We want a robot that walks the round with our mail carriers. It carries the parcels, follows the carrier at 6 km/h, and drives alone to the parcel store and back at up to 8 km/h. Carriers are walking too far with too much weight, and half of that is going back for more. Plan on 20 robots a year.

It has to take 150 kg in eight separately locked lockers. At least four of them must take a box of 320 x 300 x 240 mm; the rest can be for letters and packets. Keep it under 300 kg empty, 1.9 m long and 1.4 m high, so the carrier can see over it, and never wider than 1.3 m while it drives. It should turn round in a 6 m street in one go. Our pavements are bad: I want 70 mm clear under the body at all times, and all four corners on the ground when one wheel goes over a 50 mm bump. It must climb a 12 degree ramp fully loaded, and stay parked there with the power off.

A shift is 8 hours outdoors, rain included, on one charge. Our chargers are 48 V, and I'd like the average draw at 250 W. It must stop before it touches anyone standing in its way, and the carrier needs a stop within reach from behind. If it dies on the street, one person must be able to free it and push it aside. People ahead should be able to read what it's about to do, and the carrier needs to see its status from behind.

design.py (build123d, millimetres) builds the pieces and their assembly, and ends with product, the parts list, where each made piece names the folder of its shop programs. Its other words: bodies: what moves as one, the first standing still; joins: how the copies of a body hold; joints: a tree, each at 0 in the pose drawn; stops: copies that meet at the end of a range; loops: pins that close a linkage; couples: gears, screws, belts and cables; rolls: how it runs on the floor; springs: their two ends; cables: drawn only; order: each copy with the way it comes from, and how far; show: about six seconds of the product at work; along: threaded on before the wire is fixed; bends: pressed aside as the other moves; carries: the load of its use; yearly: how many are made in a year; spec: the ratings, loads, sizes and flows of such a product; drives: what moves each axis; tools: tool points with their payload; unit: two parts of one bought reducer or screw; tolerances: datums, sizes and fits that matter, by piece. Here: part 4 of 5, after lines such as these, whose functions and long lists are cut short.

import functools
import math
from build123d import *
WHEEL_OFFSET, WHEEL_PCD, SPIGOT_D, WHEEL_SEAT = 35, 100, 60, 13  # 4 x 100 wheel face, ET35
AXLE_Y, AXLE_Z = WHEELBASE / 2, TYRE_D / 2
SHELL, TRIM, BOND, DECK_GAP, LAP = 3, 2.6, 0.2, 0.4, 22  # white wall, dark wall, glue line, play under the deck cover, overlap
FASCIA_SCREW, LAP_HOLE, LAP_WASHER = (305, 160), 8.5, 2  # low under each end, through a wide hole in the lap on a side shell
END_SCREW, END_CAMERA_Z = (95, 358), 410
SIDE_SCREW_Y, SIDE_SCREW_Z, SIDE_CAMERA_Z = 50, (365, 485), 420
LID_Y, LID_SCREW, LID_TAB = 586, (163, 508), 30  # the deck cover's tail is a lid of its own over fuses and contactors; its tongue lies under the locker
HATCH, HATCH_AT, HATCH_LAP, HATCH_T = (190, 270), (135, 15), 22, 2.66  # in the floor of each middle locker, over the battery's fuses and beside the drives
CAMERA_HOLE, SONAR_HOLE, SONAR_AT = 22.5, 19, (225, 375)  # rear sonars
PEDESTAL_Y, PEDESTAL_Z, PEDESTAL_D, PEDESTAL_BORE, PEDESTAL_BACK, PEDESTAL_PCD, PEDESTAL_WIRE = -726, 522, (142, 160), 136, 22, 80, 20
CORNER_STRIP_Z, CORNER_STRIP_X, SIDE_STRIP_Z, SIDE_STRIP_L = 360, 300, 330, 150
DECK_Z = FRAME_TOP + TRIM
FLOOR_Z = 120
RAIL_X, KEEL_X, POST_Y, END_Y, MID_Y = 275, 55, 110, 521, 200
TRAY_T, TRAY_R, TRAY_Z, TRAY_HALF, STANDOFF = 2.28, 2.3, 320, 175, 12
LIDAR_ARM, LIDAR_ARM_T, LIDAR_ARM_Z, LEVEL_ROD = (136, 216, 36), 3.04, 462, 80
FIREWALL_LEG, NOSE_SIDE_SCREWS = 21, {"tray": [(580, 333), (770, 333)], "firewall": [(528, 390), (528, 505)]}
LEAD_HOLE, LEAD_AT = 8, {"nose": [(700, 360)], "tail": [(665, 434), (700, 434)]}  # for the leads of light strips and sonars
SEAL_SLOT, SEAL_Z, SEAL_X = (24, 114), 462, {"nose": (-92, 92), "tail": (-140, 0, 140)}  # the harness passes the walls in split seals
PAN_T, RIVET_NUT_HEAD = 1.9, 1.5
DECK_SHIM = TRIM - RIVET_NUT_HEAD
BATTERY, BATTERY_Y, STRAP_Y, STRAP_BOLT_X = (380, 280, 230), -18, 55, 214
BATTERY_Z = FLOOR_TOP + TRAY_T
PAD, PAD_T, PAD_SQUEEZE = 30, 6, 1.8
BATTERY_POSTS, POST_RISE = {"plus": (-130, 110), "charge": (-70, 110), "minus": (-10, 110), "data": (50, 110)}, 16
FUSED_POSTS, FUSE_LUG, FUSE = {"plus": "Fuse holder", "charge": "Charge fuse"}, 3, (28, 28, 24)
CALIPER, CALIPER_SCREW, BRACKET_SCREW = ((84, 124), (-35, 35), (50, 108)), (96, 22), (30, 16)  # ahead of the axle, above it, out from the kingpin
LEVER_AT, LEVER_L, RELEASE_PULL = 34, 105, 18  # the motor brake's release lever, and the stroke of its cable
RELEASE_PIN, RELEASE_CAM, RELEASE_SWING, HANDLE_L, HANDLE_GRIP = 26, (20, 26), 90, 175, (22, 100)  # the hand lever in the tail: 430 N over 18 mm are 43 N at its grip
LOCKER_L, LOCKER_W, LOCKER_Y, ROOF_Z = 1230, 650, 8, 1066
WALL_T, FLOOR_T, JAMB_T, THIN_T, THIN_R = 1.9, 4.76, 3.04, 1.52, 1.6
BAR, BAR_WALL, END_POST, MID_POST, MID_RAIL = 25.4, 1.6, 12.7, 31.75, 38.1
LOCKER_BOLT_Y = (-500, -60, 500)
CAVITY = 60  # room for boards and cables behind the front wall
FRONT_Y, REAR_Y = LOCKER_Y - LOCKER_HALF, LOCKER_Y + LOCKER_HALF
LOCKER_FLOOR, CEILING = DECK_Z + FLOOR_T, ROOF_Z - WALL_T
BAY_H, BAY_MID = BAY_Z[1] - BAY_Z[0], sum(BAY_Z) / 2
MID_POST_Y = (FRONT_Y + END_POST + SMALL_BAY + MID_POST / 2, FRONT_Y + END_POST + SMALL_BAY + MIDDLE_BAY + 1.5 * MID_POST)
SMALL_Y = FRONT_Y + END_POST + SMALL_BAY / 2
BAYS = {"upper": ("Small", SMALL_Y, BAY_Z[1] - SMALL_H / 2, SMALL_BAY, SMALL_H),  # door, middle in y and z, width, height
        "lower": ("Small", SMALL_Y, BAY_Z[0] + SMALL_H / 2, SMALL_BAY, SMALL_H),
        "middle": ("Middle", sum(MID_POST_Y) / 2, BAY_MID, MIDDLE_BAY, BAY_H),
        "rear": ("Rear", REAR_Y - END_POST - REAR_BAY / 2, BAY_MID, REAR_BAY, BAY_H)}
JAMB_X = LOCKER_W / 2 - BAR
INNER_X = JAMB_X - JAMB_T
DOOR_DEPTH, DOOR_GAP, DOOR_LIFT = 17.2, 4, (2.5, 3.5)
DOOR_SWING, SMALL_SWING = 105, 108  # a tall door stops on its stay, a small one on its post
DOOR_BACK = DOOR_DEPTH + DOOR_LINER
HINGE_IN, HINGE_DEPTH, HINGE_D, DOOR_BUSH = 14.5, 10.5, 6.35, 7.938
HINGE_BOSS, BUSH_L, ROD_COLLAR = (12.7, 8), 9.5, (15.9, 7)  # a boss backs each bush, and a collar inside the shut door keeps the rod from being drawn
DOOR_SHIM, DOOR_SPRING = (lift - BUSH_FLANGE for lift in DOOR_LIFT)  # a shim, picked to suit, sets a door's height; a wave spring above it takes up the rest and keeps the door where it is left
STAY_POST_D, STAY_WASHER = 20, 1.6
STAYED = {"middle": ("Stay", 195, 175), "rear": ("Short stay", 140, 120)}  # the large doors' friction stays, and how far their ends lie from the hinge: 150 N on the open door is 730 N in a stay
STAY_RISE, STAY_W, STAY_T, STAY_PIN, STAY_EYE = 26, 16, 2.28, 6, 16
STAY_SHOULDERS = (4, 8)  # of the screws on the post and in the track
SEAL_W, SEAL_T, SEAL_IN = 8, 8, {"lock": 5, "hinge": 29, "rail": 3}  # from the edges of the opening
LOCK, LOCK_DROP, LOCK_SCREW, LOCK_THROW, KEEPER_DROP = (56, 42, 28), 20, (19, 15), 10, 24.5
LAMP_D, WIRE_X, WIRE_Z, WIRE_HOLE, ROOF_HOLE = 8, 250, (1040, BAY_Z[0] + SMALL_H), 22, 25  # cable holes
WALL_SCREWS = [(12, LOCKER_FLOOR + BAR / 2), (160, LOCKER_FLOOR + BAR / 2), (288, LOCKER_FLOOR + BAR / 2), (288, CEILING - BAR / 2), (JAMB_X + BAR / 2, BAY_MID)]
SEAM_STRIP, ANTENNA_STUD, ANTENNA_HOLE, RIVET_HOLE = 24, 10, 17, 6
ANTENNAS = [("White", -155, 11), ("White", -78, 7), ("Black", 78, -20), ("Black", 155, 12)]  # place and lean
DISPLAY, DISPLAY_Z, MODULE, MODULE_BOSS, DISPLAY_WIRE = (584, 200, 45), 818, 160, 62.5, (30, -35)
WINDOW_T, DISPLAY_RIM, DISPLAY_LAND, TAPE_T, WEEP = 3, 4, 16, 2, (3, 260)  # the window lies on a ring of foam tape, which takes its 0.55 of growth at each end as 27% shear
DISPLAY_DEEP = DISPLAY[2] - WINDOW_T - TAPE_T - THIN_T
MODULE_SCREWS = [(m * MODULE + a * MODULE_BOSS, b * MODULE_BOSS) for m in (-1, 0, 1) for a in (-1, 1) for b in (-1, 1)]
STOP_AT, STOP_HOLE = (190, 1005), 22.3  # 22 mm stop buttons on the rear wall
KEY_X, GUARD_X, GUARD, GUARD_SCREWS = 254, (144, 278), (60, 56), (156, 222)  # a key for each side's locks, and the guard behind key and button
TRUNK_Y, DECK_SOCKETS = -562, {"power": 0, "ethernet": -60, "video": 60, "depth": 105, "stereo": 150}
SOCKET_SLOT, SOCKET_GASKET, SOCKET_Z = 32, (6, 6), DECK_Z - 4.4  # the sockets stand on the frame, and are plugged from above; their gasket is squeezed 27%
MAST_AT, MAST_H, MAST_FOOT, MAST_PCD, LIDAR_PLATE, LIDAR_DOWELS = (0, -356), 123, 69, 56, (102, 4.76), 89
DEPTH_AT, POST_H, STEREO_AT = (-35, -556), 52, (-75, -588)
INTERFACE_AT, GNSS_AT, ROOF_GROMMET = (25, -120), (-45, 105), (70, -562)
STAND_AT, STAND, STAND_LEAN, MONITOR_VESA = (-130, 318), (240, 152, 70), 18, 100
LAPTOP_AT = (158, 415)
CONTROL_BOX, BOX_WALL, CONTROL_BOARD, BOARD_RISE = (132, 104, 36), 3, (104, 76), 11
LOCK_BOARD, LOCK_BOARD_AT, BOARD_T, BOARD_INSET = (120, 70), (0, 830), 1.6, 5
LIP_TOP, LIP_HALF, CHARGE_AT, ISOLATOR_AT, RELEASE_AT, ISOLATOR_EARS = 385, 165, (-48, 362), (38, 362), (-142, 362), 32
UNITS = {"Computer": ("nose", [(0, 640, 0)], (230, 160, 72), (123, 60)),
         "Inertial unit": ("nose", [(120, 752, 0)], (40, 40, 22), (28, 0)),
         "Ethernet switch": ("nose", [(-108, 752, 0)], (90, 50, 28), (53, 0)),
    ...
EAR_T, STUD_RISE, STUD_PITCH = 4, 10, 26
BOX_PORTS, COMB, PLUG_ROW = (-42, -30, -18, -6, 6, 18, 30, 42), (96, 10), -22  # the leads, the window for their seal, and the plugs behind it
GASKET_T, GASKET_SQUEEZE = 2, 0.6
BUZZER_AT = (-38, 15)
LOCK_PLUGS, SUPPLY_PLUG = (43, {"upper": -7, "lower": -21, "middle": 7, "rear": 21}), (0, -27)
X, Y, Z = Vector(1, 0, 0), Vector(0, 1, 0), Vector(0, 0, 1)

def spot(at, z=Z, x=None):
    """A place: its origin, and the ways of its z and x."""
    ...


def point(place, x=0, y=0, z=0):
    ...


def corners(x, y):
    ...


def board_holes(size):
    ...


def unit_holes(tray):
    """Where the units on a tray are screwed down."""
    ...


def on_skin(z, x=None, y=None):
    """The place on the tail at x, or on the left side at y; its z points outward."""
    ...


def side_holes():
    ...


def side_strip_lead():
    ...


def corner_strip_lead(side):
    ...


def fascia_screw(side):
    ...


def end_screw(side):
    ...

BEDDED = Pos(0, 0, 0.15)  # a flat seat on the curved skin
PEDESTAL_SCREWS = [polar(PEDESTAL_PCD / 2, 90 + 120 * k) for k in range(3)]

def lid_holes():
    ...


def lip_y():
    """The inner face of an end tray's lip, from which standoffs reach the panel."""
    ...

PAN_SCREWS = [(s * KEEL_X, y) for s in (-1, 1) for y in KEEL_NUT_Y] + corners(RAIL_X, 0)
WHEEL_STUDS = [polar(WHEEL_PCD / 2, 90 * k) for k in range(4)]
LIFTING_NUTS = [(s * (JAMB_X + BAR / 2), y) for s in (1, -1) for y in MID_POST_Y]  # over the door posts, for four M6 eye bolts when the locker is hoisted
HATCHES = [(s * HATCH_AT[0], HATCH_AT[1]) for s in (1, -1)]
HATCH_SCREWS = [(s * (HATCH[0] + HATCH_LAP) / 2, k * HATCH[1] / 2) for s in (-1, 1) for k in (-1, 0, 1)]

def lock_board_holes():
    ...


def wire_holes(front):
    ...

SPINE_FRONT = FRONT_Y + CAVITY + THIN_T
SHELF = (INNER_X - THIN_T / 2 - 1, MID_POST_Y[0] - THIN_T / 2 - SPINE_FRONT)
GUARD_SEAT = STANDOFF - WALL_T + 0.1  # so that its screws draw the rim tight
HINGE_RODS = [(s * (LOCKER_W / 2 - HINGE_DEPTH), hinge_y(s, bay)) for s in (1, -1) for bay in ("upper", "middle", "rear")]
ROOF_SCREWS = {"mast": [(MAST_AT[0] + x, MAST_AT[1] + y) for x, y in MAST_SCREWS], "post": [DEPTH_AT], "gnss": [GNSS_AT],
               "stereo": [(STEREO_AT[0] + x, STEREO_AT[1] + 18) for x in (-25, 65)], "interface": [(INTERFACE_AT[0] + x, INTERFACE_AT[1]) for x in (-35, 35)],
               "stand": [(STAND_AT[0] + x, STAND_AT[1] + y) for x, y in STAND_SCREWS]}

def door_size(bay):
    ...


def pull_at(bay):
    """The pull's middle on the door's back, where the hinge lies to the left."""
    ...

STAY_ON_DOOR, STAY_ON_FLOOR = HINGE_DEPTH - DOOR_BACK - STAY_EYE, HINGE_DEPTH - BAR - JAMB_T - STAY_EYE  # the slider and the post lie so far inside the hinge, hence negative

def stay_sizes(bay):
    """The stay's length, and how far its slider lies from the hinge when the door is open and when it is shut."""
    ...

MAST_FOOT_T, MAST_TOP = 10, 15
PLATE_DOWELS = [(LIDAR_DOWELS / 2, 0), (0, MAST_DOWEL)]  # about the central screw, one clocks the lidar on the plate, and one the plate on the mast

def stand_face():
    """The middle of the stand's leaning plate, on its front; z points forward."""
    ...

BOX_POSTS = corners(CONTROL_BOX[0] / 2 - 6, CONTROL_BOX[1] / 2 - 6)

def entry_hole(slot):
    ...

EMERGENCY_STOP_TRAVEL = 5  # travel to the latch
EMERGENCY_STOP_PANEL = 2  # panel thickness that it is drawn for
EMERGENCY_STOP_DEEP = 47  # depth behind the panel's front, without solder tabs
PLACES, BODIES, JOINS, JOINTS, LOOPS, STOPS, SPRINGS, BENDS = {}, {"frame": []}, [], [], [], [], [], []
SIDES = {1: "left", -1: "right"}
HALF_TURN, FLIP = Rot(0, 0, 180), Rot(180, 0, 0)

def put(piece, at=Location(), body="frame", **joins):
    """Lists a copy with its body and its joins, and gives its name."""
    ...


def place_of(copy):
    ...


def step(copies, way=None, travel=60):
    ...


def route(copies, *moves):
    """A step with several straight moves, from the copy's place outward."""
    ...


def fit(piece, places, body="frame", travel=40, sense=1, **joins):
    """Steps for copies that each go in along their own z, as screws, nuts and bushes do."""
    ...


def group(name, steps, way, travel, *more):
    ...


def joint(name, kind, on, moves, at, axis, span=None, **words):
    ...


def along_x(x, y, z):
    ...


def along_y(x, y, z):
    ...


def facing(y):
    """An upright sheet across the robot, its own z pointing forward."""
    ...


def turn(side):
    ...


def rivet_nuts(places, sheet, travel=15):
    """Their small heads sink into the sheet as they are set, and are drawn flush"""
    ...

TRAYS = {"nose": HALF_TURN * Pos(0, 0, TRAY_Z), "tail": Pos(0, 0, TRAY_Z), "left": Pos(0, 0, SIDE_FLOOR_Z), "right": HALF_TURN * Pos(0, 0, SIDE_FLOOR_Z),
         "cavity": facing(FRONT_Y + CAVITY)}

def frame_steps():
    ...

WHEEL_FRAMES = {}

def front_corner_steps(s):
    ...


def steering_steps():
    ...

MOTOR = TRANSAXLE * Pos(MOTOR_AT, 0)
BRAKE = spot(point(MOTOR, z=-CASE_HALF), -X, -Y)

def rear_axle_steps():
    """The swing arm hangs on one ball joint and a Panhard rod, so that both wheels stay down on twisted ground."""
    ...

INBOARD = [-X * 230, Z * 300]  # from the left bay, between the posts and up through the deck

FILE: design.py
def unit_steps(tray):
    """The units on a tray, each with its screws."""
    steps = []
    for name, (on, places, _, ears) in UNITS.items():
        for x, y, angle in places if on == tray else ():
            at = TRAYS[tray] * Pos(x, y) * Rot(0, 0, angle)
            unit = put(name, at)
            ways = {"nose": [Z * 26, X * math.copysign(330, -x)], "left": [Z * 70, -Y * y, *INBOARD], "Brake unit": [Z * 80, -X * 30, Z * 200]}
            steps.append(route(unit, *ways.get(name, ways.get(tray, [at.z_axis.direction * 100]))))
            steps += fit("Screw M4x12", [at * Pos(a, b, EAR_T) for a, b in corners(*ears)])
    return steps


def unit_at(name, k=0):
    tray, places, _, _ = UNITS[name]
    return TRAYS[tray] * Pos(*places[k][:2]) * Rot(0, 0, places[k][2])


def stud_top(side, k):
    return unit_at("Contactor", k) * Pos(side * STUD_PITCH / 2, 0, UNITS["Contactor"][2][2] + STUD_RISE)


def electrics_steps():
    steps = [s for tray in ("nose", "tail", "left", "right") for s in unit_steps(tray)]
    box = unit_at("Control box")
    rim = box * Pos(0, 0, CONTROL_BOX[2])
    lid = rim * Pos(0, 0, GASKET_T - GASKET_SQUEEZE)
    steps += [step(put("Control board", box * Pos(0, 0, BOARD_RISE)), Z), *fit("Tapping screw 2.9x9.5", [box * Pos(x, y, BOARD_RISE + BOARD_T) for x, y in board_holes(CONTROL_BOARD)]),
              *fit("Cable comb", [rim * Pos(0, -CONTROL_BOX[1] / 2)], press="Control box-1"), *fit("Control gasket", [rim]), route(put("Control lid", lid), Z * 30, -Y * lid.position.Y, *INBOARD),
              *fit("Tapping screw 2.9x9.5", [lid * Pos(x, y, BOX_WALL) for x, y in BOX_POSTS]), *fit("Buzzer vent", [lid * Pos(*BUZZER_AT, BOX_WALL)], glue="Control lid-1")]
    lip = lambda at, out: spot((at[0], lip_y() + out * TRAY_T, at[1]), Y, X)
    steps += fit("Charge socket", [lip(CHARGE_AT, 1)]) + fit("Panel nut M22", [lip(CHARGE_AT, 0) * FLIP])
    steps.append(step([put("Isolator body", lip(ISOLATOR_AT, 0)), put("Isolator key", lip(ISOLATOR_AT, 0), "isolator key")], -Y, 40))
    joint("isolator", "hinge", "frame", "isolator key", lip(ISOLATOR_AT, 0).position, Y, [0, 90], holds_by=["Isolator body-1", "Isolator key-1"])
    steps += fit("Screw M4x8", [lip(ISOLATOR_AT, 1) * Pos(x, 0) for x, _ in corners(ISOLATOR_EARS, 0)])
    release = lip(RELEASE_AT, 1)
    steps += [step([put("Release body", release), put("Release lever", release * Pos(0, 0, RELEASE_PIN), "release lever")], Y),
              route(put("Panel nut M22", lip(RELEASE_AT, 0) * FLIP), -Y * 36, Z * 80), route(put("Release contacts", release), -Y * 22, Z * 80)]
    joint("brake release", "hinge", "frame", "release lever", point(release, z=RELEASE_PIN), -X, [0, RELEASE_SWING], holds_by=["Release body-1", "Release lever-1"])
    # The battery is charged in place, and its fuses lie under the right hatch. With the locker hoisted (six bolts, five plugs behind its front wall), it lifts out by its handles.
    steps.append(step(battery := put("Battery", Pos(0, BATTERY_Y, BATTERY_Z)), Z, 430))
    steps += fit("Battery pad", [Pos(x, y, BATTERY_Z + BATTERY[2]) for x, y in corners(BATTERY[0] / 2 - PAD / 2 - 6, STRAP_Y)], glue=battery)
    steps.append(step([put("Battery strap", Pos(0, s * STRAP_Y, BATTERY_Z + RIVET_NUT_HEAD)) for s in (-1, 1)], Z, 430))
    steps += fit("Screw M8x20", [Pos(x, y, BATTERY_Z + RIVET_NUT_HEAD + TRAY_T) for x, y in corners(STRAP_BOLT_X, STRAP_Y)])
    for name, fuse in FUSED_POSTS.items():
        at = place_of(battery) * Pos(*BATTERY_POSTS[name], BATTERY[2] + POST_RISE)
        steps += fit(fuse, [at]) + fit("Screw M8x16", [at * Pos(0, 0, FUSE_LUG)]) + fit("Fuse boot", [at], clamp=f"{fuse}-1")
    steps += fit("Post boot", [place_of(battery) * Pos(*BATTERY_POSTS["minus"], BATTERY[2] + POST_RISE)], press=battery)
    for k in range(2):
        steps += fit("Stud boot", [stud_top(s, k) for s in (-1, 1)], press=f"Contactor-{k + 1}")
    for socket, x in zip(("Deck connector", "Ethernet socket", "Video socket", "USB socket", "USB socket"), DECK_SOCKETS.values()):
        steps += fit(socket, [Pos(x, TRUNK_Y, SOCKET_Z)]) + fit("Panel nut M22", [spot((x, TRUNK_Y, SOCKET_Z - TRAY_T), -Z)], travel=30)
    steps += fit("Socket gasket", [Pos(0, 0, SOCKET_Z)], glue="Socket plate-1") + nose_lidar_steps()
    for s in SIDES:
        outside = lambda y, z: spot((s * (TRAY_HALF + THIN_T), -y, z), X * s)
        steps += [step(put("Nose side", Pos(s * (TRAY_HALF + THIN_T / 2), 0) * HALF_TURN * along_x(0, 0, 0)), X * s, 20), *fit("Grommet 8", [outside(*at) for at in LEAD_AT["nose"]], travel=15),
                  *fit("Screw M4x12", [outside(*at) for screws in NOSE_SIDE_SCREWS.values() for at in screws], travel=15)]
    under = FLOOR_Z - RIVET_NUT_HEAD - PAN_T
    return steps + [step(put("Belly pan", Pos(0, 0, under)), -Z), *fit("Screw M6x16", [spot((x, y, under), -Z) for x, y in PAN_SCREWS])]


def nose_lidar_steps():
    """Three rods are locked in the lidar's base; the nuts above and below the arm level its scan plane."""
    feet = [Pos(x, PEDESTAL_Y + y) for x, y in PEDESTAL_SCREWS]
    below = lambda z: [at * Pos(0, 0, z) * FLIP for at in feet]
    lidar = [step(put("Nose lidar", Pos(0, PEDESTAL_Y, PEDESTAL_Z))), *fit("Level rod", below(PEDESTAL_Z + 10 - LEVEL_ROD), travel=20),
             *fit("Nut M5", below(PEDESTAL_Z), travel=LEVEL_ROD), *fit("Nut M5", [at * Pos(0, 0, LIDAR_ARM_Z) for at in feet], travel=20, sense=-1)]
    return group("nose lidar", lidar, Z, 60) + fit("Nut M5", below(LIDAR_ARM_Z - LIDAR_ARM_T), travel=20)


def limiters(places, panel):
    return fit("Compression limiter", [at * BEDDED for at in places], travel=15, sense=-1, glue=panel)


def panel_screws(places):
    """Each locks by its nylon patch: no liquid locker comes near the ASA."""
    return fit("Panel screw", [at * BEDDED for at in places])


def body_steps():
    """Liners, fascias, limiters, cameras, light strips and pedestal are bonded to their panels with polyurethane. With lid and handle off, the tail comes off by four screws."""
    steps = []
    for s, side in SIDES.items():
        shell, screws = put("Side shell", turn(s)), [turn(s) * at for _, at in side_holes()[:4]]
        parts = [step(shell), *[step(put(liner, turn(s), glue=shell), X * s, 160) for liner in (f"Arch liner {'A' if s > 0 else 'B'}", f"{side.title()} front liner")],
                 *[step(put("Corner strip", turn(s) * Pos(0, 0, CORNER_STRIP_Z) * flip, glue=shell), X * s) for flip in (Location(), FLIP)],
                 *fit("Side strip", [turn(s) * on_skin(SIDE_STRIP_Z, y=0) * BEDDED], glue=shell),
                 *fit("Body camera", [turn(s) * on_skin(SIDE_CAMERA_Z, y=0) * BEDDED], glue=shell), *limiters(screws, shell)]
        steps += group(f"{side} side", parts, X * s, 260) + panel_screws(screws)
    for s, end in ((-1, "Nose"), (1, "Tail")):
        panel, screws = put(f"{end} panel", turn(s)), [turn(s) * end_screw(d) for d in (-1, 1)]
        parts = [step(panel), step(put("Fascia", turn(s), glue=panel), Y * s), *fit("Body camera", [turn(s) * on_skin(END_CAMERA_Z, x=0) * BEDDED], glue=panel), *limiters(screws, panel)]
        if s > 0:
            parts += fit("Sonar", [on_skin(SONAR_AT[1], x=d * SONAR_AT[0]) * BEDDED for d in (-1, 1)], glue=panel)
        steps += group(end.lower(), parts, Y * s, 160) + panel_screws(screws)
        for lap in (turn(s) * fascia_screw(d) for d in (-1, 1)):
            steps += fit("Screw M5x16", [lap * Pos(0, 0, BOND + TRIM) * BEDDED])
            for piece, depth in (("Lap washer", SHELL + BOND), ("Lock nut M5", SHELL + BOND + LAP_WASHER)):
                steps.append(route(put(piece, lap * Pos(0, 0, -depth) * FLIP * BEDDED), lap.z_axis.direction * -40, -Z * 120))
    deck = put("Deck cover")
    return steps + group("deck", [step(deck), step(put("Lidar pedestal", Pos(0, PEDESTAL_Y, PEDESTAL_Z), glue=deck), Z)], Z, 160)


def lid_steps():
    """The lid goes on last, as it comes off in service: with locker and handle in place."""
    lid, screws = put("Tail lid"), [at for _, at in lid_holes()]
    handle = spot(point(place_of("Release lever-1"), y=-RELEASE_CAM[1] / 2), Z)
    return fit("Release handle", [handle], "release lever") + group("lid", [step(lid), *limiters(screws, lid)], Y, REAR_Y + WALL_T - LID_Y, Z * 200, Y * 300) + panel_screws(screws)


def bay_at(side, bay):
    """The middle of a door's opening: x to the right and z outward, seen from outside."""
    return spot((side * LOCKER_W / 2, *BAYS[bay][1:3]), X * side, Y * side)


def stay_hinge(side, bay):
    """A door's hinge at the height of its stay."""
    return bay_at(side, bay) * Pos(BAYS[bay][3] / 2 - HINGE_IN, STAY_RISE - BAYS[bay][4] / 2, -HINGE_DEPTH)


def locker_steps():
    """The aluminium frame and its walls are TIG welded, the sheets with stitches, and powder coated. Then the laps of jambs, floor and rear wall are sealed with a polyurethane bead."""
    floor, x = put("Locker floor", Pos(0, 0, DECK_Z)), JAMB_X + BAR / 2
    low, high = LOCKER_FLOOR + BAR / 2, CEILING - BAR / 2
    steps, bottoms, tops, jambs, mids, front_posts, rear_posts = [step(floor)], {}, {}, {}, {}, {}, []
    steps += fit("Stay post", [Pos(point(stay_hinge(s, bay), -STAYED[bay][2], -BAR - STAY_RISE, STAY_ON_FLOOR)) for s in SIDES for bay in STAYED], weld=floor)
    for s, side in SIDES.items():
        bottoms[s] = put(f"{side.title()} bottom rail", along_y(s * x, LOCKER_Y, low), weld=floor)
        ends = [put("End post", Pos(s * x, y, BAY_MID) * turn(d), weld=bottoms[s]) for y, d in ((FRONT_Y + END_POST / 2, 1), (REAR_Y - END_POST / 2, -1))]
        posts = [put("Door post", Pos(s * x, y, BAY_MID), weld=bottoms[s]) for y in MID_POST_Y]
        mids[s] = put("Mid rail", Pos(s * x, SMALL_Y, BAY_MID) * turn(s) * along_y(0, 0, 0), weld=[ends[0], posts[0]])
        tops[s] = put(f"{side.title()} top rail", along_y(s * x, LOCKER_Y, high), weld=ends + posts)
        jambs[s] = put(f"{side.title()} jamb", along_x(s * (JAMB_X - JAMB_T / 2), 0, 0), weld=[bottoms[s], tops[s], *posts])
        front_posts[s] = ends[0]
        rear_posts.append(ends[1])
        steps += [step(bottoms[s], Z), step(ends + posts, Z), step(mids[s], X * s), step(tops[s], Z), route(jambs[s], -X * s * 4, Z * 520)]
    rails = [put(name, along_x(0, y, z), weld=on.values()) for name, y, z, on in (("Front bottom rail", FRONT_Y + BAR / 2, low, bottoms), ("Front top rail", FRONT_Y + BAR / 2, high, tops),
                                                                                 ("Rear rail", REAR_Y - BAR / 2, low, bottoms), ("Rear rail", REAR_Y - BAR / 2, high, tops))]
    spine = put("Spine", along_x(0, 0, 0), weld=floor)
    dividers = [put("Divider", facing(y), weld=[floor, *jambs.values()]) for y in MID_POST_Y]
    front = put("Front divider", facing(FRONT_Y + CAVITY + THIN_T / 2), weld=[floor, spine, *jambs.values()])
    shelves = [put("Shelf", Pos(s * (INNER_X + THIN_T / 2) / 2, SPINE_FRONT + SHELF[1] / 2, BAY_MID + MID_RAIL / 2), weld=[front, dividers[0]]) for s in SIDES]
    rear = put("Rear wall", facing(REAR_Y + WALL_T / 2), weld=[*rails[2:], *rear_posts])
    steps += [step(spine, Z, 520), step(rails[:2], -Y), step(rails[2:], Y), step(dividers, Z, 520), step(front, Z, 520), step(shelves, Z, 260), step(rear, Y)]
    back = TRAYS["cavity"] * Pos(0, 0, -THIN_T)
    steps += fit("Standoff M3x8", [back * Pos(at) for at in lock_board_holes()], travel=15, sense=-1, press=front)
    steps += rivet_nuts([TRAYS["cavity"] * Pos(at) for at in unit_holes("cavity")], front)
    for s in SIDES:
        for across, z in WALL_SCREWS:
            steps += rivet_nuts([facing(FRONT_Y) * Pos(s * across, z)], front_posts[s] if z == BAY_MID else rails[z > BAY_MID])
    steps += fit("Grommet 22", [place_of(wall) * Pos(*at, THIN_T / 2) for wall in (front, *dividers) for at in wire_holes(wall == front)], travel=15)
    steps += fit("Grommet 17", [spot((x, FRONT_Y + BAR, high), Y) for _, x, _ in ANTENNAS], travel=15)
    steps += fit("Standoff M5x12", [spot((s * x, REAR_Y + WALL_T, STOP_AT[1]), -Y) for s in SIDES for x in GUARD_SCREWS], travel=20, sense=-1, press=rear)
    hatches = [Pos(*at, LOCKER_FLOOR) for at in HATCHES]
    steps += fit("Rivet nut M6", [at * Pos(xy) for at in hatches for xy in HATCH_SCREWS], crimp=floor) + fit("Hatch gasket", hatches, glue=floor)
    bolts = [Pos(s * RAIL_X, LOCKER_Y + y, LOCKER_FLOOR) for s in SIDES for y in LOCKER_BOLT_Y]
    shims = fit("Deck shim", [at * Pos(0, 0, -FLOOR_T - DECK_SHIM) for at in bolts], travel=15)  # the bolts clamp through metal, beside the deck cover
    steps = shims + group("locker", steps, Z, 80)
    steps += fit("Washer M8", bolts) + [route(put("Screw M8x25", at * Pos(0, 0, 1.6)), Z * 70, X * (at.position.X / 2)) for at in bolts] + unit_steps("cavity")
    for at in (hatch * Pos(0, 0, RIVET_NUT_HEAD) for hatch in hatches):
        steps += fit("Floor hatch", [at]) + fit("Screw M6x16", [at * Pos(*xy, HATCH_T) for xy in HATCH_SCREWS])
    steps.append(step(put("Lock board", back * Pos(*LOCK_BOARD_AT, 8)), -Y, 80))
    steps += fit("Screw M3x6", [back * Pos(*at, 8 + BOARD_T) for at in lock_board_holes()])
    for s, side in SIDES.items():
        at = spot((s * STOP_AT[0], REAR_Y + WALL_T, STOP_AT[1]), Y)
        steps += [step([put("Stop button body", at), put("Stop button head", at, f"{side} stop button")], Y), step(put("Stop button nut", at * Pos(0, 0, EMERGENCY_STOP_PANEL - WALL_T)), -Y),
                  step(put("Stop button contacts", at), -Y)]
        inside = spot((0, REAR_Y, STOP_AT[1]), -Y, X * s)
        steps += fit("Key release", [inside * Pos(KEY_X, 0, -WALL_T) * FLIP], travel=50) + fit("Panel nut M22", [inside * Pos(KEY_X, 0)], travel=50) + fit("Contact guard", [inside], travel=60)
        steps += fit("Screw M5x10", [inside * Pos(x, 0, GUARD_SEAT + BOX_WALL) for x in GUARD_SCREWS], travel=60)
        joint(f"{side} stop button", "slide", "frame", f"{side} stop button", at.position, -Y, [0, EMERGENCY_STOP_TRAVEL])
        for bay in BAYS:
            steps += door_steps(s, bay, jambs[s], mids[s] if bay == "lower" else tops[s])
    for at in HINGE_RODS:
        collars = [f"Rod collar-{k}" for k, collar in enumerate(PLACES["Rod collar"], 1) if math.dist(at, list(collar.position)[:2]) < 1]
        steps += fit("Hinge rod", [Pos(*at, LOCKER_FLOOR + BAR_WALL)], travel=500, clamp=collars)
    return steps + front_wall_steps() + roof_steps([*tops.values(), rails[1], rails[3]])


def door_steps(s, bay, jamb, rail):
    kind, _, _, width, height = BAYS[bay]
    opening, name, lock = bay_at(s, bay), f"{SIDES[s]} {bay} door", f"{SIDES[s]} {bay} lock"
    head = opening * Pos(0, height / 2)
    inside = head * Pos(0, 0, -BAR - JAMB_T)
    body, bolt = put("Lock body", inside), put("Lock bolt", inside, lock)
    steps = [route([body, bolt], -X * s * 4, -Z * 60, X * s * 100), *fit("Screw M4x8", [head * Pos(d * LOCK_SCREW[0], -LOCK_SCREW[1], -BAR) for d in (-1, 1)]),
             *fit(f"{kind} seal", [opening * Pos(0, 0, SEAL_T / 2 - BAR)], glue=jamb), *fit("Door lamp", [head * Pos(0, BAR / 2)], press=rail)]
    at = opening * Pos(0, (DOOR_LIFT[0] - DOOR_LIFT[1]) / 2) * Rot(0, 180, 0)
    leaf = put(f"{kind} door", at, name)
    liner = put(f"{kind} liner", at * Pos(0, 0, DOOR_DEPTH), name, weld=leaf)
    knuckles = [at * spot((HINGE_IN - width / 2, d * door_size(bay)[1] / 2, HINGE_DEPTH), Y * d) for d in (-1, 1)]
    bosses = [put("Hinge boss", knuckle * Pos(0, 0, -THIN_T) * FLIP, name, weld=leaf) for knuckle in knuckles]
    welded = [step(leaf), step(bosses, -X * s, 20), step(liner, -X * s), *fit("Keeper", [head * Rot(0, 180, 0) * Pos(0, -KEEPER_DROP, DOOR_BACK)], name, weld=liner)]
    fitted = [step(put("Rod collar", knuckles[1] * Pos(0, 0, -THIN_T - HINGE_BOSS[1]) * FLIP), -X * s, 20), *fit("Door pull", [at * Pos(pull_at(bay)) * Rot(0, 180, 0)], name, snap=leaf)]
    for knuckle, boss in zip(knuckles, bosses):
        fitted += fit("Door bush", [knuckle], name, press=boss)
    joint(lock, "slide", "frame", lock, inside.position, Z, [0, LOCK_THROW])
    hinge = Pos(point(opening, width / 2 - HINGE_IN, 0, -HINGE_DEPTH))
    shim, spring = put("Door shim", hinge * Pos(0, 0, -height / 2)), put("Door spring", hinge * Pos(0, 0, height / 2 - DOOR_SPRING))
    joint(name, "hinge", "frame", name, hinge.position, Z, [0, DOOR_SWING if bay in STAYED else SMALL_SWING], after={lock: LOCK_THROW}, holds_by=[spring, fitted[-1]["put"][0]])
    before, on_door, after = stay_steps(s, bay, name, liner) if bay in STAYED else ([], [], [])
    hang = group(name, welded + on_door + fitted, X * s, 160)
    hang[1]["aside"] = {bolt: [0, 0, LOCK_THROW]}
    return steps + before + hang + [step([shim, spring], X * s, 30)] + after


def stay_steps(s, bay, name, liner):
    """The steps before the door is hung, on it, and once it hangs. A wave washer presses two nylon washers on the track, and holds the door open on a slope."""
    hinge, (piece, _, reach) = stay_hinge(s, bay), STAYED[bay]
    slider, post, out = point(hinge, -stay_sizes(bay)[2], 0, STAY_ON_DOOR), point(hinge, -reach, 0, STAY_ON_FLOOR), hinge.z_axis.direction
    along, body, track_z = hinge.x_axis.direction, f"{name} stay", STAY_T + STAY_WASHER
    track = put(f"{piece} lug", spot(point(hinge, 0, track_z, STAY_ON_DOOR + STAY_EYE), Z, along), name, weld=liner)
    level = lambda z: [Pos(slider + Z * z)]
    pin_ = put(f"Shoulder screw 6x{STAY_SHOULDERS[1]}", *level(STAY_SHOULDERS[1]), body)
    on_door = [step(track, -out), *fit("Friction washer", level(track_z + WALL_T), body, 10), *fit("Wave washer", level(track_z + WALL_T + STAY_WASHER), body, 10), step(pin_, Z, 30),
               *fit("Friction washer", level(STAY_T), body, 16, -1), step(put(piece, spot(post, Z, (slider - post).normalized()), body), -Z, 14),
               route(put("Lock nut M5", spot(slider, -Z), body), -Z * 12, -out * 60)]
    seat = Pos(post - Z * STAY_WASHER)
    before, after = fit("Washer M6", [seat], travel=10), [route(put(f"Shoulder screw 6x{STAY_SHOULDERS[0]}", seat * Pos(0, 0, STAY_SHOULDERS[0])), Z * 20, -out * 150, Z * 500)]
    joint(body, "hinge", "frame", body, post, Z)
    LOOPS.append({"type": "slot", "between": [name, body], "at": list(slider), "axis": list(Z), "along": list(along)})
    STOPS.append({"joint": name, "at": DOOR_SWING, "between": [track, pin_]})
    return before, on_door, after


def front_wall_steps():
    """The front wall comes off as one cover, with its display and antennas, and opens the boards' room. It is bedded on sealant, and its screws take a pin-Torx key."""
    face = facing(FRONT_Y - WALL_T)
    screen = face * Pos(0, DISPLAY_Z)
    housing, halves = put("Display housing", screen), [put("Front wall", Pos(0, FRONT_Y - WALL_T / 2) * turn(s) * facing(0)) for s in SIDES]
    ends = [put("Display end", screen * along_x(x, 0, 0), weld=housing) for x, _ in corners((DISPLAY[0] - THIN_T) / 2, 0)]
    frame = put("Display frame", screen * Pos(0, 0, DISPLAY_DEEP), weld=[housing, *ends])
    tape = put("Window tape", screen * Pos(0, 0, DISPLAY_DEEP + THIN_T), glue=frame)
    steps = [step(housing), step(ends, -Y), step(frame, -Y), *fit("LED module", [screen * Pos(m * MODULE, 0, THIN_T) for m in (-1, 0, 1)], travel=50), step(halves, Y),
             *fit("Seam strip", [face * Pos(0, BAY_MID, -WALL_T) * FLIP], glue=halves), *fit("Grommet 25", [screen * Pos(DISPLAY_WIRE)], travel=15, sense=-1),
             *fit("Screw M4x12", [screen * Pos(x, y, -WALL_T) * FLIP for x, y in MODULE_SCREWS]),
             step(tape, -Y), *fit("Display window", [screen * Pos(0, 0, DISPLAY[2] - WINDOW_T)], glue=tape)]
    for colour, x, lean in ANTENNAS:
        at = face * Pos(x, CEILING - BAR / 2)
        steps += fit(f"{colour} antenna", [at * Rot(0, 0, lean)]) + fit("Thin nut M8", [at * Pos(0, 0, -WALL_T) * FLIP], travel=15)
    return group("front wall", steps, -Y, 30, Z * 520) + fit("Security screw", [face * Pos(s * x, z) for s in SIDES for x, z in WALL_SCREWS], travel=20)


def roof_steps(rails):
    """The roof is built on a bench and bonded on with structural tape. What stands on it is bedded in sealant, and screwed from inside the lockers."""
    on = lambda at, z=0: Pos(*at, ROOF_Z + z)
    plate = put("Lidar plate", on(MAST_AT, MAST_H))
    eye = on(MAST_AT, MAST_H + LIDAR_PLATE[1])
    mast = [step(column := put("Lidar mast", on(MAST_AT))), *fit("Dowel 4x10", [eye * Pos(*PLATE_DOWELS[1], -10)], press=column), step(plate, Z),
            *fit("Dowel 4x10", [on(MAST_AT, MAST_H) * Pos(PLATE_DOWELS[0])], press=plate),
            step([put("Roof lidar", eye), put("Lidar window", eye)], Z), *fit("Lidar screw", [on(MAST_AT, MAST_H - MAST_TOP) * FLIP], travel=150)]
    face = on(STAND_AT) * stand_face()
    stand = put("Monitor stand", on(STAND_AT))
    monitor = [step(stand), *fit("Monitor", [face * Pos(0, 0, -WALL_T) * Rot(0, 180, 0)], travel=30),
               *fit("Screw M4x8", [face * Pos(at) for at in corners(MONITOR_VESA / 2, MONITOR_VESA / 2)]), *fit("Tag antenna", [face], glue=stand)]
    roof = put("Roof", Pos(0, 0, CEILING), glue=rails)
    steps = [step(roof), *group("mast", mast, Z, 60), *group("monitor", monitor, Z, 60)]
    for piece, at in (("Camera post", DEPTH_AT), ("Stereo camera", STEREO_AT), ("Lidar interface", INTERFACE_AT), ("Satellite antenna", GNSS_AT)):
        steps += fit(piece, [on(at)])
    steps += fit("Screw M5x10", [on(at, -WALL_T) * FLIP for under, screws in ROOF_SCREWS.items() for at in screws if under != "stand"])
    steps += fit("Screw M5x12", [on(at, -WALL_T) * FLIP for at in ROOF_SCREWS["stand"]]) + fit("Lock nut M5", [on(at, WALL_T) for at in ROOF_SCREWS["stand"]], travel=15)
    steps += fit("Depth camera", [on(DEPTH_AT, POST_H)]) + fit("Cable entry", [on(ROOF_GROMMET)], press=roof)
    nuts = [s for k, at in enumerate(LIFTING_NUTS) for s in fit("Rivet nut M6", [Pos(*at, CEILING)], crimp=rails[k // 2])]
    blanks = fit("Screw M6x16", [Pos(*at, CEILING + RIVET_NUT_HEAD) for at in LIFTING_NUTS]) + fit("Rod plug", [on(at) for at in HINGE_RODS], travel=15, press=roof)
    return nuts + group("roof", steps, Z, 60) + blanks + fit("Laptop", [on(LAPTOP_AT)], rests=roof)


def wheel_steps():
    steps = []
    for wheel, at in WHEEL_FRAMES.items():
        rim = put("Wheel rim", at, wheel)
        steps.append(step([rim, put("Tyre", at, wheel)], at.z_axis.direction, 220))
        steps += fit("Wheel nut", [at * Pos(x, y, WHEEL_OFFSET + WHEEL_SEAT) for x, y in WHEEL_STUDS], wheel)
        steps += fit("Wheel cap", [at], wheel, press=rim)  # it snaps in by clips that are not drawn
    return steps


# Every thread in metal that has no lock nut gets medium thread locker, the wheel nuts and the screws through plastic apart.
ORDER = [*frame_steps(), *front_corner_steps(1), *front_corner_steps(-1), *steering_steps(), *rear_axle_steps(), *electrics_steps(), *body_steps(), *locker_steps(), *lid_steps(),
         *wheel_steps()]



def to(x=None, y=None, z=None):
    """A corner of a cable's way: what it doesn't name stays as it was."""
    return x, y, z


def end(at, way, body="frame"):
    """A terminal, and the way in which a cable leaves it."""
    return Vector(at), Vector(way), body

def port(name, way, x=0, y=0, z=0, k=0):
    """A plug on the face of a unit that looks that way, so far from its middle."""
    at, size = unit_at(name, k), UNITS[name][2]
    reach = sum(abs(axis.direction.dot(way)) * s / 2 for axis, s in zip((at.x_axis, at.y_axis, at.z_axis), size))
    return end(point(at, z=size[2] / 2) + way * reach + Vector(x, y, z), way)


def stud(side, k=0):
    return end(stud_top(side, k).position, Z)


def outlet(copy, at, way, body="frame"):
    """A terminal in a copy's own coordinates."""
    start = point(place_of(copy), *at)
    return end(start, point(place_of(copy), *(Vector(at) + way)) - start, body)


def cable(d, colour, first, *turns, radius=None):
    """Runs from one terminal by its corners to another, which it meets squarely. A number is a straight run out of the first."""
    (start, way, body), (*turns, (finish, back, last_body)) = first, turns
    corners_ = [start]
    for move in turns:
        last = corners_[-1]
        corners_.append(Vector(*[a if b is None else b for a, b in zip(last, move)]) if isinstance(move, tuple) else last + way * move)
    square = finish + back * (corners_[-1] - finish).dot(back)
    corners_ += [finish] if (square - corners_[-1]).length < 1 else [square, finish]
    through = [[body, list(start), list(way)]]
    for before, corner, after in zip(corners_, corners_[1:], corners_[2:]):
        a, b = (corner - before).normalized(), (after - corner).normalized()
        reach = (radius or BEND * d) * math.tan(math.radians(a.get_angle(b)) / 2)
        through += [["frame", list(corner - a * reach), list(a)], ["frame", list(corner + b * reach), list(b)]] if reach > 0.1 else []
    if body != "frame":
        del through[1]  # the first bend is a free loop
    return {"d": d, "finish": f"{colour} rubber", "through": through + [[last_body, list(finish), list(-back)]]}


BEND, HEAVY, PHASE, FEED, SIGNAL, COAX = 3.5, 9, 8, 6, 4, 3  # bend radius in diameters; 16 mm2, 10 mm2, 2 x 2.5 mm2, multicore, coaxial
HOSE_R, RELEASE_R, KEY_R = 30, 50, 25  # bend radii of the brake hoses, and of the Bowden cables of brake release and keys
HOSE_LOOP, HOSE_SAG = [(245, -515), (170, -502)], {1: 0, -1: 30}  # 380 of each front hose hang free from caliper to bulkhead, for full lock and droop; steered left, the right one sags
NOSE_X, TAIL_X, LANE_X, IN_TAIL = SEAL_X["nose"][-1], SEAL_X["tail"][-1], 238, 580
LANE = [(NOSE_X, -530), (NOSE_X, -290), (LANE_X, -180), (LANE_X, 150), (200, 215), (TAIL_X, 480), (TAIL_X, IN_TAIL)]  # through the bulkheads' windows, round the battery, inside the springs


def lane(k):
    return 420 + 7 * k


def run(side, first, last):
    """The corners of a side's lane from one to another."""
    way = 1 if last > first else -1
    return [to(x=side * LANE[k][0], y=LANE[k][1]) for k in range(first, last + way, way)]


def post(name):
    if name in FUSED_POSTS:
        return outlet(f"{FUSED_POSTS[name]}-1", (0, 12 + FUSE[1], FUSE[2] / 2), Y)
    return outlet("Battery-1", (*BATTERY_POSTS[name], BATTERY[2] + POST_RISE), Z)


def traction(y, row=0):
    return port("Traction drive", Z, x=45 - 20 * row, y=y)


def to_traction(first, y, row=0):
    """Forward along the right lane, and down to the traction drive."""
    return [*run(-1, first, 3), to(y=y), traction(y, row)]


def box_lead(k, level, *turns):
    """A lead from a plug on the control board, out through the comb and up."""
    seal = point(unit_at("Control box"), BOX_PORTS[k], -CONTROL_BOX[1] / 2, CONTROL_BOX[2] - COMB[1] / 2)
    return cable(SIGNAL, "grey", outlet("Control board-1", (BOX_PORTS[k], PLUG_ROW, BOARD_T), Z), to(z=seal.Z), to(y=seal.Y - 18), to(z=level), *turns)


def under_deck(socket, x=0, y=0):
    return end((DECK_SOCKETS[socket] + x, TRUNK_Y + y, SOCKET_Z - 28), -Z)


def over_deck(socket, x=0, y=0):
    return end((DECK_SOCKETS[socket] + x, TRUNK_Y + y, SOCKET_Z + (24 if socket == "power" else 20)), Z)


def computer(x, land):
    """A plug on the computer's top, on a land between its cooling grooves."""
    return port("Computer", Z, x=x, y=37 * land / 3)


def safety(k):
    return port("Safety relay", Z, 15 * (k // 2) - 30, 24 * (k % 2) - 12)


def power_cables():
    isolator = [outlet("Isolator body-1", (x, 0, -36), -Z) for x in (10, -10)]
    motor = [end((x, MOTOR.position.Y, MOTOR.position.Z + 83), Z, "swing arm") for x in (130, 150, 170)]
    return [cable(HEAVY, "red", post("plus"), to(y=170), to(z=lane(12)), to(y=250), to(x=0, y=470), to(y=IN_TAIL), to(x=isolator[0][0].X, y=728), isolator[0]),
            cable(HEAVY, "red", isolator[1], to(y=728), to(z=440), stud(1, 1)),
            cable(HEAVY, "red", stud(-1, 1), to(z=428), stud(-1)),
            cable(HEAVY, "red", stud(1), to(z=lane(4)), *to_traction(6, 10)),
            cable(HEAVY, "black", post("minus"), to(z=lane(5)), traction(-10)),
            *[cable(PHASE, "orange", lead, to(z=500 + 9 * k), to(x=60, y=180), to(x=-140), *to_traction(3, 70 - 18 * k)) for k, lead in enumerate(motor)],
            cable(FEED, "black", outlet("Charge socket-1", (0, 0, -28), -Z), to(y=745), to(z=lane(9)), to(x=0, y=IN_TAIL), to(y=470), to(x=BATTERY_POSTS["charge"][0], y=250), to(y=160), post("charge")),
            cable(PHASE, "red", stud(1, 1), to(z=424), port("Branch fuses", Z, x=24)),
            cable(PHASE, "red", stud(1), to(z=470), to(x=-30, y=640), to(x=-97, y=752, z=425), port("Branch fuses", Z, x=8)),
            cable(FEED, "black", post("minus"), to(z=lane(7)), to(x=0, y=200), to(y=IN_TAIL - 10), to(x=-90, y=680, z=440), port("Branch fuses", Z, x=-10)),
            cable(FEED, "black", port("Branch fuses", -Y, z=2), port("Converter 12 V", Y, x=-5)),
            cable(FEED, "black", port("Converter 24 V", -X, z=13, y=17), 21, port("Converter 12 V", -X, z=13, y=-17)),
            cable(FEED, "black", port("Branch fuses", Z, x=-24), to(z=lane(0)), to(x=0, y=700), *run(1, 6, 3), to(y=-54), port("Steering drive", -X, y=16, z=14)),
            cable(FEED, "black", port("Converter 24 V", Z, x=-40, y=17), to(z=lane(6)), *run(-1, 6, 0), computer(-NOSE_X, 5)),
            cable(FEED, "black", port("Converter 12 V", Z, x=-40, y=-17), to(z=lane(7)), *run(-1, 6, 0), to(y=TRUNK_Y - 6), under_deck("power", -4, -6))]


def brake_lines():
    """The hoses of the front brakes, the leads of both brakes, and the two Bowden cables that lift them by hand."""
    cam = lambda x: outlet("Release lever-1", (x, 0, -RELEASE_CAM[1] / 2), -Z, "release lever")
    pull = cable(SIGNAL, "black", outlet("Brake lever-1", (0, LEVER_L, -2), -Z, "brake lever"), to(x=50), to(x=0, y=480, z=lane(3)), to(y=IN_TAIL),
                 to(x=cam(-2.2)[0].X, y=705, z=RELEASE_AT[1]), cam(-2.2), radius=RELEASE_R)
    pull["through"].insert(1, ["swing arm", list(point(BRAKE, y=LEVER_L, z=-22)), list(X)])
    return [*[cable(FEED, "black", outlet(f"Caliper-{n}", (CALIPER[0][1] - 8, 0, CALIPER[2][0]), -Z, f"{SIDES[s]} knuckle"), *[to(s * x, y, AXLE_Z - HOSE_SAG[s]) for x, y in HOSE_LOOP], to(z=lane(k)), to(x=s * NOSE_X),
                    *run(s, 1, 6), port("Brake unit", Z, x=s * 20, y=-20), radius=HOSE_R) for n, s, k in ((1, 1, 3), (2, -1, 9))],
            cable(SIGNAL, "grey", outlet("Brake body-1", (65, 0, 12), X, "swing arm"), 25, to(z=lane(1)), *to_traction(3, 45, 1)),
            cable(SIGNAL, "grey", port("Brake unit", Z), to(z=lane(2)), *to_traction(6, 30, 1)),
            pull, cable(SIGNAL, "black", port("Brake unit", Z, y=50), to(z=lane(14)), to(x=cam(2.2)[0].X, y=708, z=RELEASE_AT[1]), cam(2.2), radius=RELEASE_R)]


def chassis_cables():
    cameras = [outlet(f"Body camera-{k}", (0, 0, -32), -Z) for k in range(1, 5)]
    encoder = [end((222 + k * 6, MOTOR.position.Y, MOTOR.position.Z + 30), Z, "swing arm") for k in range(2)]
    sonar_y, sonar_z = LEAD_AT["tail"][1]
    return [cable(SIGNAL, "grey", encoder[0], to(z=lane(2)), to(x=150, y=195), to(x=-190), *to_traction(3, 60, 1)),
            cable(SIGNAL, "yellow", encoder[1], to(z=lane(4)), to(x=180, y=340), *run(1, 5, 6), safety(9)),
            cable(SIGNAL, "yellow", outlet("Release contacts-1", (0, -28, -27), -Y), to(z=410), safety(1)),
            *[cable(SIGNAL, "grey", port("Contactor", X, z=k * 14, k=k), 28, to(z=lane(k)), safety(2 * k)) for k in range(2)],
            cable(SIGNAL, "grey", port("Converter 24 V", Z, x=30, y=17), to(z=452), to(x=-30, y=700), safety(3)),
            cable(SIGNAL, "yellow", safety(4), to(z=lane(3)), *to_traction(6, 15, 1)),
            cable(SIGNAL, "yellow", safety(5), to(z=lane(7)), to(x=TAIL_X - 10, y=660, z=lane(10)), *run(1, 6, 0), to(y=TRUNK_Y + 2), under_deck("power", 4, 2)),
            cable(SIGNAL, "yellow", outlet("Nose lidar-1", (8, PEDESTAL_WIRE, 0), -Z), to(z=lane(9)), to(x=NOSE_X, y=-660), to(y=-620, z=lane(12)), *run(1, 0, 6), to(x=150, y=660, z=lane(6)), safety(8)),
            cable(FEED, "orange", outlet("Servo stator-1", (0, 32, 190), Y), to(y=-200), to(x=LANE_X + 10), to(y=-86), port("Steering drive", -X, y=-16, z=14)),
            cable(SIGNAL, "grey", post("data"), to(z=lane(3)), to(y=-30), traction(-30)),
            box_lead(0, lane(1), to(x=LANE_X, y=-55), *run(1, 2, 2), *run(-1, 2, 2), to(y=-60), traction(-60)),
            box_lead(1, lane(2), to(x=LANE_X, y=-55), *run(1, 2, 2), to(x=0, y=-215), outlet("Steering sensor-1", (0, 28, -38), Y)),
            box_lead(2, lane(4), to(x=LANE_X, y=-55), *run(1, 2, 0), computer(NOSE_X, 5)),
            box_lead(3, 392, port("Steering drive", Z, x=-3, y=-16)),
            box_lead(4, lane(6), to(x=LANE_X, y=5), *run(1, 3, 6), safety(6)),
            box_lead(5, lane(7), to(x=LANE_X, y=5), *run(1, 3, 6), port("Converter 24 V", Z, x=30, y=-17)),
            *[box_lead(k, lane(k + 2), to(x=LANE_X, y=5), *run(1, 3, 6), to(x=s * (TAIL_X + 10), y=sonar_y, z=sonar_z), to(x=s * (SONAR_AT[0] - 4)), outlet(f"Sonar-{n}", (0, 0, -20), -Z))
              for k, s, n in ((6, -1, 1), (7, 1, 2))],
            *[cable(SIGNAL, "black", cameras[n], 40, to(z=lane(11), x=s * 400), to(x=s * LANE_X, y=-45), *run(s, 2, 0), computer(s * NOSE_X, 3)) for n, s in enumerate(SIDES)],
            cable(SIGNAL, "black", cameras[2], 18, to(y=-745, z=372), port("Computer", -Y, z=16)),
            cable(SIGNAL, "black", cameras[3], 30, to(x=-70, y=720, z=lane(8)), *run(-1, 6, 0), computer(-NOSE_X, 4)),
            cable(SIGNAL, "grey", port("Inertial unit", Z), to(z=376), to(x=-80, y=-745), port("Computer", -Y, x=-80, z=20)),
            *[cable(SIGNAL, colour, lead, to(z=376), port("Computer", -Y, x=lead[0].X, z=20)) for colour, lead in (("blue", port("Ethernet switch", Z, x=-25, y=-10)), ("grey", port("Ethernet switch", Z, x=-10, y=-10)))],
            cable(SIGNAL, "blue", outlet("Nose lidar-1", (0, PEDESTAL_WIRE - 10, 0), -Z), to(z=lane(8)), to(x=NOSE_X + 20), to(y=-740, z=400), port("Ethernet switch", Z, x=4, y=12)),
            cable(SIGNAL, "blue", port("Ethernet switch", Z, x=25), to(z=lane(0)), to(x=NOSE_X + 30, y=-650, z=lane(11)), under_deck("ethernet")),
            *[cable(SIGNAL, "black", computer(x, land), to(z=lane(13)), under_deck(*socket))
              for x, land, socket in ((-80, 2, ("power", -4, 4)), (80, 2, ("video",)), (105, 3, ("depth",)), (105, 1, ("stereo",)))]]


def strip_leads():
    """The light strips burn whenever the robot is switched on."""
    leads, (nose_y, nose_z), (tail_y, tail_z) = [], LEAD_AT["nose"][0], LEAD_AT["tail"][0]
    for n, s in enumerate(SIDES):
        inward = lambda at: end(at.position, -at.z_axis.direction)
        nose, tail, side = inward(HALF_TURN * corner_strip_lead(-s)), inward(corner_strip_lead(s)), inward(turn(s) * side_strip_lead())
        leads += [cable(COAX, "grey", nose, 40, to(x=s * 195, y=-nose_y, z=nose_z), port("Computer", X * s, y=-60, z=4)),
                  cable(COAX, "grey", tail, 40, to(x=s * 240, y=tail_y, z=tail_z), to(x=s * TAIL_X), port("Converter 24 V", Z, x=-15 + 8 * n, y=17)),
                  cable(COAX, "grey", side, 11.2, to(z=396), to(x=s * 445), to(x=s * 400, y=20, z=lane(5 + 5 * n)), to(x=s * LANE_X, y=40), *run(s, 3, 6), port("Converter 24 V", Z, x=8 * n, y=-6))]
    return leads


def fuse_way(k):
    return port("Locker fuses", Z, x=12 * k - 30)


def locker_cables():
    cavity = FRONT_Y + CAVITY / 2
    runs = [cable(FEED, "black", over_deck("power", -4, 4), to(z=640), port("Locker fuses", -Z)),
            cable(FEED, "black", fuse_way(5), to(z=765), port("Display controller", Z, x=-40)),
            cable(FEED, "black", fuse_way(4), to(z=755), to(x=0, y=cavity - 12), outlet("Lock board-1", (*SUPPLY_PLUG, BOARD_T), Z)),
            cable(SIGNAL, "black", fuse_way(3), to(z=885), port("Router", -Z, x=-45)),
            cable(SIGNAL, "blue", over_deck("ethernet"), to(z=612), to(y=cavity - 20, z=660), to(x=-30, z=740), to(z=880), port("Router", -Z, x=-30)),
            cable(SIGNAL, "blue", port("Router", -Z, x=45), to(z=890), port("Display controller", Z, x=20)),
            cable(FEED, "grey", port("Display controller", Z, x=-20), to(z=DISPLAY_Z + DISPLAY_WIRE[1]), to(x=DISPLAY_WIRE[0], y=cavity + 10), outlet("LED module-2", (*DISPLAY_WIRE, 25), -Z)),
            *[cable(SIGNAL, "grey", outlet("LED module-2", (s * MODULE_BOSS, 0, 25), -Z), 16, outlet(f"LED module-{2 + s}", (-s * MODULE_BOSS, 0, 25), -Z)) for s in SIDES]]
    for k, (colour, x, _) in enumerate(ANTENNAS):
        runs.append(cable(COAX, "black", outlet(f"{colour} antenna-{k % 2 + 1}", (0, 0, -ANTENNA_STUD), -Z), BAR + 12, to(z=990 + abs(x) / 5), port("Router", Z, x=math.copysign(60, x) - x / 4)))
    for n, s in enumerate(SIDES):
        for k, (bay, (_, y, z, _, height)) in enumerate(BAYS.items()):
            number = n * len(BAYS) + k + 1
            aside, above = {"upper": (4, 0), "lower": (0, 0), "middle": (0, 4), "rear": (-4, 0)}[bay]
            x, level = s * (WIRE_X + aside), WIRE_Z[bay == "lower"] + above
            plug = outlet("Lock board-1", (s * LOCK_PLUGS[0], LOCK_PLUGS[1][bay], BOARD_T), Z)
            lock = lambda behind, at: outlet(f"Lock body-{number}", (s * behind, at - z - height / 2, -LOCK[2]), -Z)
            runs += [cable(SIGNAL, "grey", plug, to(y=cavity - 2), to(x=x - s * 40), to(x=x, z=level), to(y=y), lock(0, level)),
                     cable(COAX, "grey", outlet(f"Door lamp-{number}", (0, 0, -16), -Z), outlet(f"Lock body-{number}", (0, BAR / 2, 0), Z))]
            aside, above = {"upper": (4, -4), "lower": (-4, -4), "middle": (4, 4), "rear": (-4, 4)}[bay]  # the key's Bowden cable
            back = [to(y=cavity), to(z=level + above), to(y=y - 50)] if bay == "lower" else [to(y=min(y + 90, REAR_Y - 145))]
            inlet = WIRE_Z[bay == "lower"] + 4 * above
            back += [to(s * (INNER_X - LOCK[2] - KEY_R - 8), y + 14, inlet), lock(14, inlet)]
            runs.append(cable(COAX, "black", end((s * (KEY_X + aside), REAR_Y + WALL_T - 44, STOP_AT[1] + above), -Y), 30, to(x=s * (WIRE_X + aside), y=REAR_Y - 130, z=WIRE_Z[0] + above), *back, radius=KEY_R))
        contacts = outlet(f"Stop button contacts-{n + 1}", (0, 0, -EMERGENCY_STOP_DEEP), -Z)
        runs.append(cable(SIGNAL, "yellow", over_deck("power", s * 4, -6), to(z=625), to(x=s * WIRE_X, y=cavity - 12, z=660), to(z=WIRE_Z[0] - 4), to(y=REAR_Y - 110), contacts))
    return runs


def roof_lead(d, first, *turns, slot, below):
    """A lead over the roof and down through the cable entry."""
    x, y = (a + b for a, b in zip(ROOF_GROMMET, entry_hole(slot)))
    return cable(d, "black", first, *turns, to(x=x, y=y, z=ROOF_Z + 24), to(z=ROOF_Z - 45), *below)


def roof_cables():
    flat, near = ROOF_Z + 3, ROOF_GROMMET[1] + 70
    trunk = lambda k, socket: (to(x=78 + 6 * k, y=FRONT_Y + 12, z=960), to(z=720), to(DECK_SOCKETS[socket], TRUNK_Y, 640), over_deck(socket))
    supply = lambda k: (to(x=40, y=FRONT_Y + 18, z=990 - 6 * k), to(x=fuse_way(k)[0].X, z=900), to(y=fuse_way(k)[0].Y, z=780), fuse_way(k))
    router = lambda z: (to(x=110 - z / 2, y=port("Router", X)[0].Y, z=1000), port("Router", X, z=z))
    box = lambda x, y: outlet("Lidar interface-1", (x, y, 12), Y * math.copysign(1, y) if abs(y) > 40 else X * math.copysign(1, x))
    face = place_of("Monitor stand-1") * stand_face()
    monitor = lambda y: end(point(face, STAND[0] / 2 - 2, y, -WALL_T - 9), X)
    return [cable(FEED, "black", outlet("Roof lidar-1", (0, 62, 10), Y), 45, to(x=INTERFACE_AT[0] - 10, y=INTERFACE_AT[1] - 85, z=ROOF_Z + 12), box(-10, -43)),
            roof_lead(SIGNAL, box(35, -43), 40, to(x=66, y=-260, z=flat), to(y=near), slot=2, below=router(15)),
            roof_lead(SIGNAL, box(25, -43), 40, to(x=60, y=-260, z=flat), to(y=near), slot=3, below=supply(0)),
            roof_lead(COAX, outlet("Satellite antenna-1", (28, 0, 3), X), to(x=86), to(y=near), slot=0, below=router(0)),
            roof_lead(COAX, outlet("Tag antenna-1", (0, -55, 6), -Y), 14, to(x=-100, y=220, z=flat), to(x=92, y=160), to(y=near), slot=1, below=supply(1)),
            roof_lead(SIGNAL, monitor(-40), 22, to(y=240, z=flat), to(x=98, y=180), to(y=near), slot=7, below=trunk(0, "video")),
            roof_lead(SIGNAL, monitor(-30), 28, to(y=246, z=flat), to(x=104, y=186), to(y=near), slot=6, below=supply(2)),
            roof_lead(SIGNAL, outlet("Depth camera-1", (40, 13, 14), Y), 25, to(x=35, y=-530, z=ROOF_Z + 50), slot=4, below=trunk(1, "depth")),
            roof_lead(SIGNAL, outlet("Stereo camera-1", (87.5, 0, 20), X), 20, slot=5, below=trunk(2, "stereo"))]


# Supply and stop circuit
#   48 V, 100 A: battery with its management board > 100 A fuse on its post > isolator > two contactors with precharge > traction drive, and > 10 A fuse > steering drive.
#       The charge socket goes to the management board by a 25 A fuse on its post. Both converters are fed by a 15 A fuse ahead of the contactors, so that the computer stays on.
#       The lugs and plugs on the cables' ends, and the ties that hold the runs to the frame, are not drawn
#   24 V, 10 A: the converter's fused outputs > computer, safety relay (contactor coils, nose lidar, brake supply), control board, side and tail light strips.
#       The computer's fused 24 V outputs feed the switch, the nose strips, the body cameras and the inertial unit.
#   12 V, 15 A: converter > deck connector > locker fuses > lock board (5 A), display controller (5 A), router, roof lidar, monitor (2 A each) and tag reader (1 A).
#   5 V: display controller > LED modules (8 A); control board > steering sensor and sonars (0.5 A); USB > depth and stereo camera.
#   The deck connector's 12 ways: 12 V (2), CAN (2), two stop buttons of two channels (8). Ethernet, video and each USB camera have a coupler of their own.
#   Traction motor (36 A, 85 A peak): three phases and the encoder lead from the traction drive; the encoder's second output goes to the safety relay.
#       Steering servo (8 A peak): one hybrid cable from its drive.
#   Brakes: springs close the motor's brake and, through the brake unit and two hoses, both front calipers (167 N m each). Each has an output of the traction drive (24 V, 1.5 A),
#       which lifts it only once the motor holds torque, and sets it at each halt. The keyed lever in the tail lifts both by cable, so that a dead robot can be pushed.
#   The control board commands both drives over CAN, reads the steering sensor, the sonars and the battery, and answers to the computer, as do lock board and tag reader.
#   Each lock has one lead from the lock board for its motor (0.4 A), its door switch and its lamp, and a Bowden cable from its side's key in the rear wall.
#   Emergency stop: both stop buttons, the radio stop and the release's contacts, two channels each, open the safety relay: it drops the contactors and the brakes' supply.
#       So the robot can't be powered to drive until the release lever is parked and both brakes are armed again.
#   Protective stop: the nose lidar's two OSSD outputs make the safety relay take the traction drive's torque off (STO) and cut the brakes' supply, over its lead to that drive.
#       The contactors stay in and the steering stays live; the drive is freed by itself once the active field is clear.
#   The safety relay picks the lidar's field, over the lidar's lead, by the encoder's speed and direction: 1.8 m ahead of the nose to 2.22 m/s, 1 m to 1.7 m/s (following, at 1.5 m), 0.2 m to 0.3 m/s.
#       Above 2.22 m/s (8 km/h) it stops the robot; the traction drive is set just below that.
#       At rest and in reverse no field ahead counts, so the robot backs away from a wall; there the relay allows 0.3 m/s, and sonars and tail camera watch behind.
CABLES = [*power_cables(), *brake_lines(), *chassis_cables(), *strip_leads(), *locker_cables(), *roof_cables()]

# ================================================================ The pieces

STEEL, PLATE, SHEET, EXTRUDED = "mild steel S235", "structural steel S355", "aluminium 5052-H32", "aluminium 6063-T6"
BLACK, GRAPHITE, WHITE, DARK, CREAM, ZINC = "black paint", "#303234 paint", "#f6f4ec plastic", "#2e3238 plastic", "#e9e6dc paint", "zinc steel"

MADE = {("ASA", WHITE): ["Side shell", "Nose panel", "Tail panel", "Arch liner A", "Arch liner B", "Left front liner", "Right front liner"],
        ("ASA", DARK): ["Fascia", "Deck cover", "Tail lid", "Lidar pedestal", "Control box", "Control lid", "Contact guard"],
        (STEEL, BLACK): ["Deck rail", "Deck crossmember", "Floor crossmember", "Sill", "Keel rail", "Post", "Hanger", "Tower tube", "Bulkhead", "Damper lug", "Pivot lug", "Nose tray", "Tail tray",
                         "Left bracket", "Right bracket", "Battery tray", "Battery strap", "Wishbone sleeve", "Link sleeve", "Bolt sleeve", "Trailing link", "Lateral tube",
                         "Pivot tube", "Nose outrigger", "Tail outrigger", "Bumper beam", "Lidar arm", "Splash wall", "Tail wall", "Firewall", "Lid tab", "Socket plate",
                         "Fender rib", "Fender plate"],
        (PLATE, BLACK): ["Upper wishbone", "Lower wishbone"],
        (PLATE, ZINC): ["Steering arm", "Caliper bracket"],
        ("stainless steel 420", "stainless steel"): ["Front disc"],
        ("steel C45", ZINC): ["Knuckle", "Hub"],
        ("alloy steel 42CrMo4", "blackened steel"): ["Stub axle"],
        ("spring steel", "red paint"): ["Coil spring"],
        (SHEET, "aluminium"): ["Belly pan", "Nose side"],
        (EXTRUDED, GRAPHITE): ["Left top rail", "Right top rail", "Left bottom rail", "Right bottom rail", "Mid rail", "Front bottom rail", "Front top rail", "Rear rail", "End post", "Door post"],
        (SHEET, GRAPHITE): ["Locker floor", "Left jamb", "Right jamb", "Front divider", "Divider", "Spine", "Shelf", "Rear wall", "Front wall", "Seam strip", "Roof",
                            "Floor hatch", "Display housing", "Display end", "Display frame", "Monitor stand"],
        (SHEET, CREAM): ["Small door", "Rear door", "Small liner", "Middle liner", "Rear liner", "Keeper", "Stay lug", "Short stay lug"],
        ("aluminium 6061-T6", CREAM): ["Hinge boss"],
        (SHEET, "#e8392e paint"): ["Middle door"],
        ("foam", "black foam"): ["Small seal", "Middle seal", "Rear seal", "Battery pad", "Control gasket", "Window tape", "Hatch gasket", "Socket gasket", "Fender pad"],
        ("stainless steel 304", "stainless steel"): ["Hinge rod", "Stay", "Short stay", "Compression limiter"],
        ("acrylic", "#48494b plastic"): ["Display window"],
        ("aluminium 6061-T6", BLACK): ["Lidar mast", "Camera post"],
        ("aluminium 6061-T6", GRAPHITE): ["Stay post"],
        ("aluminium 6061-T6", "aluminium"): ["Lidar plate"],
        ("FR4", "green"): ["Control board", "Lock board"]}
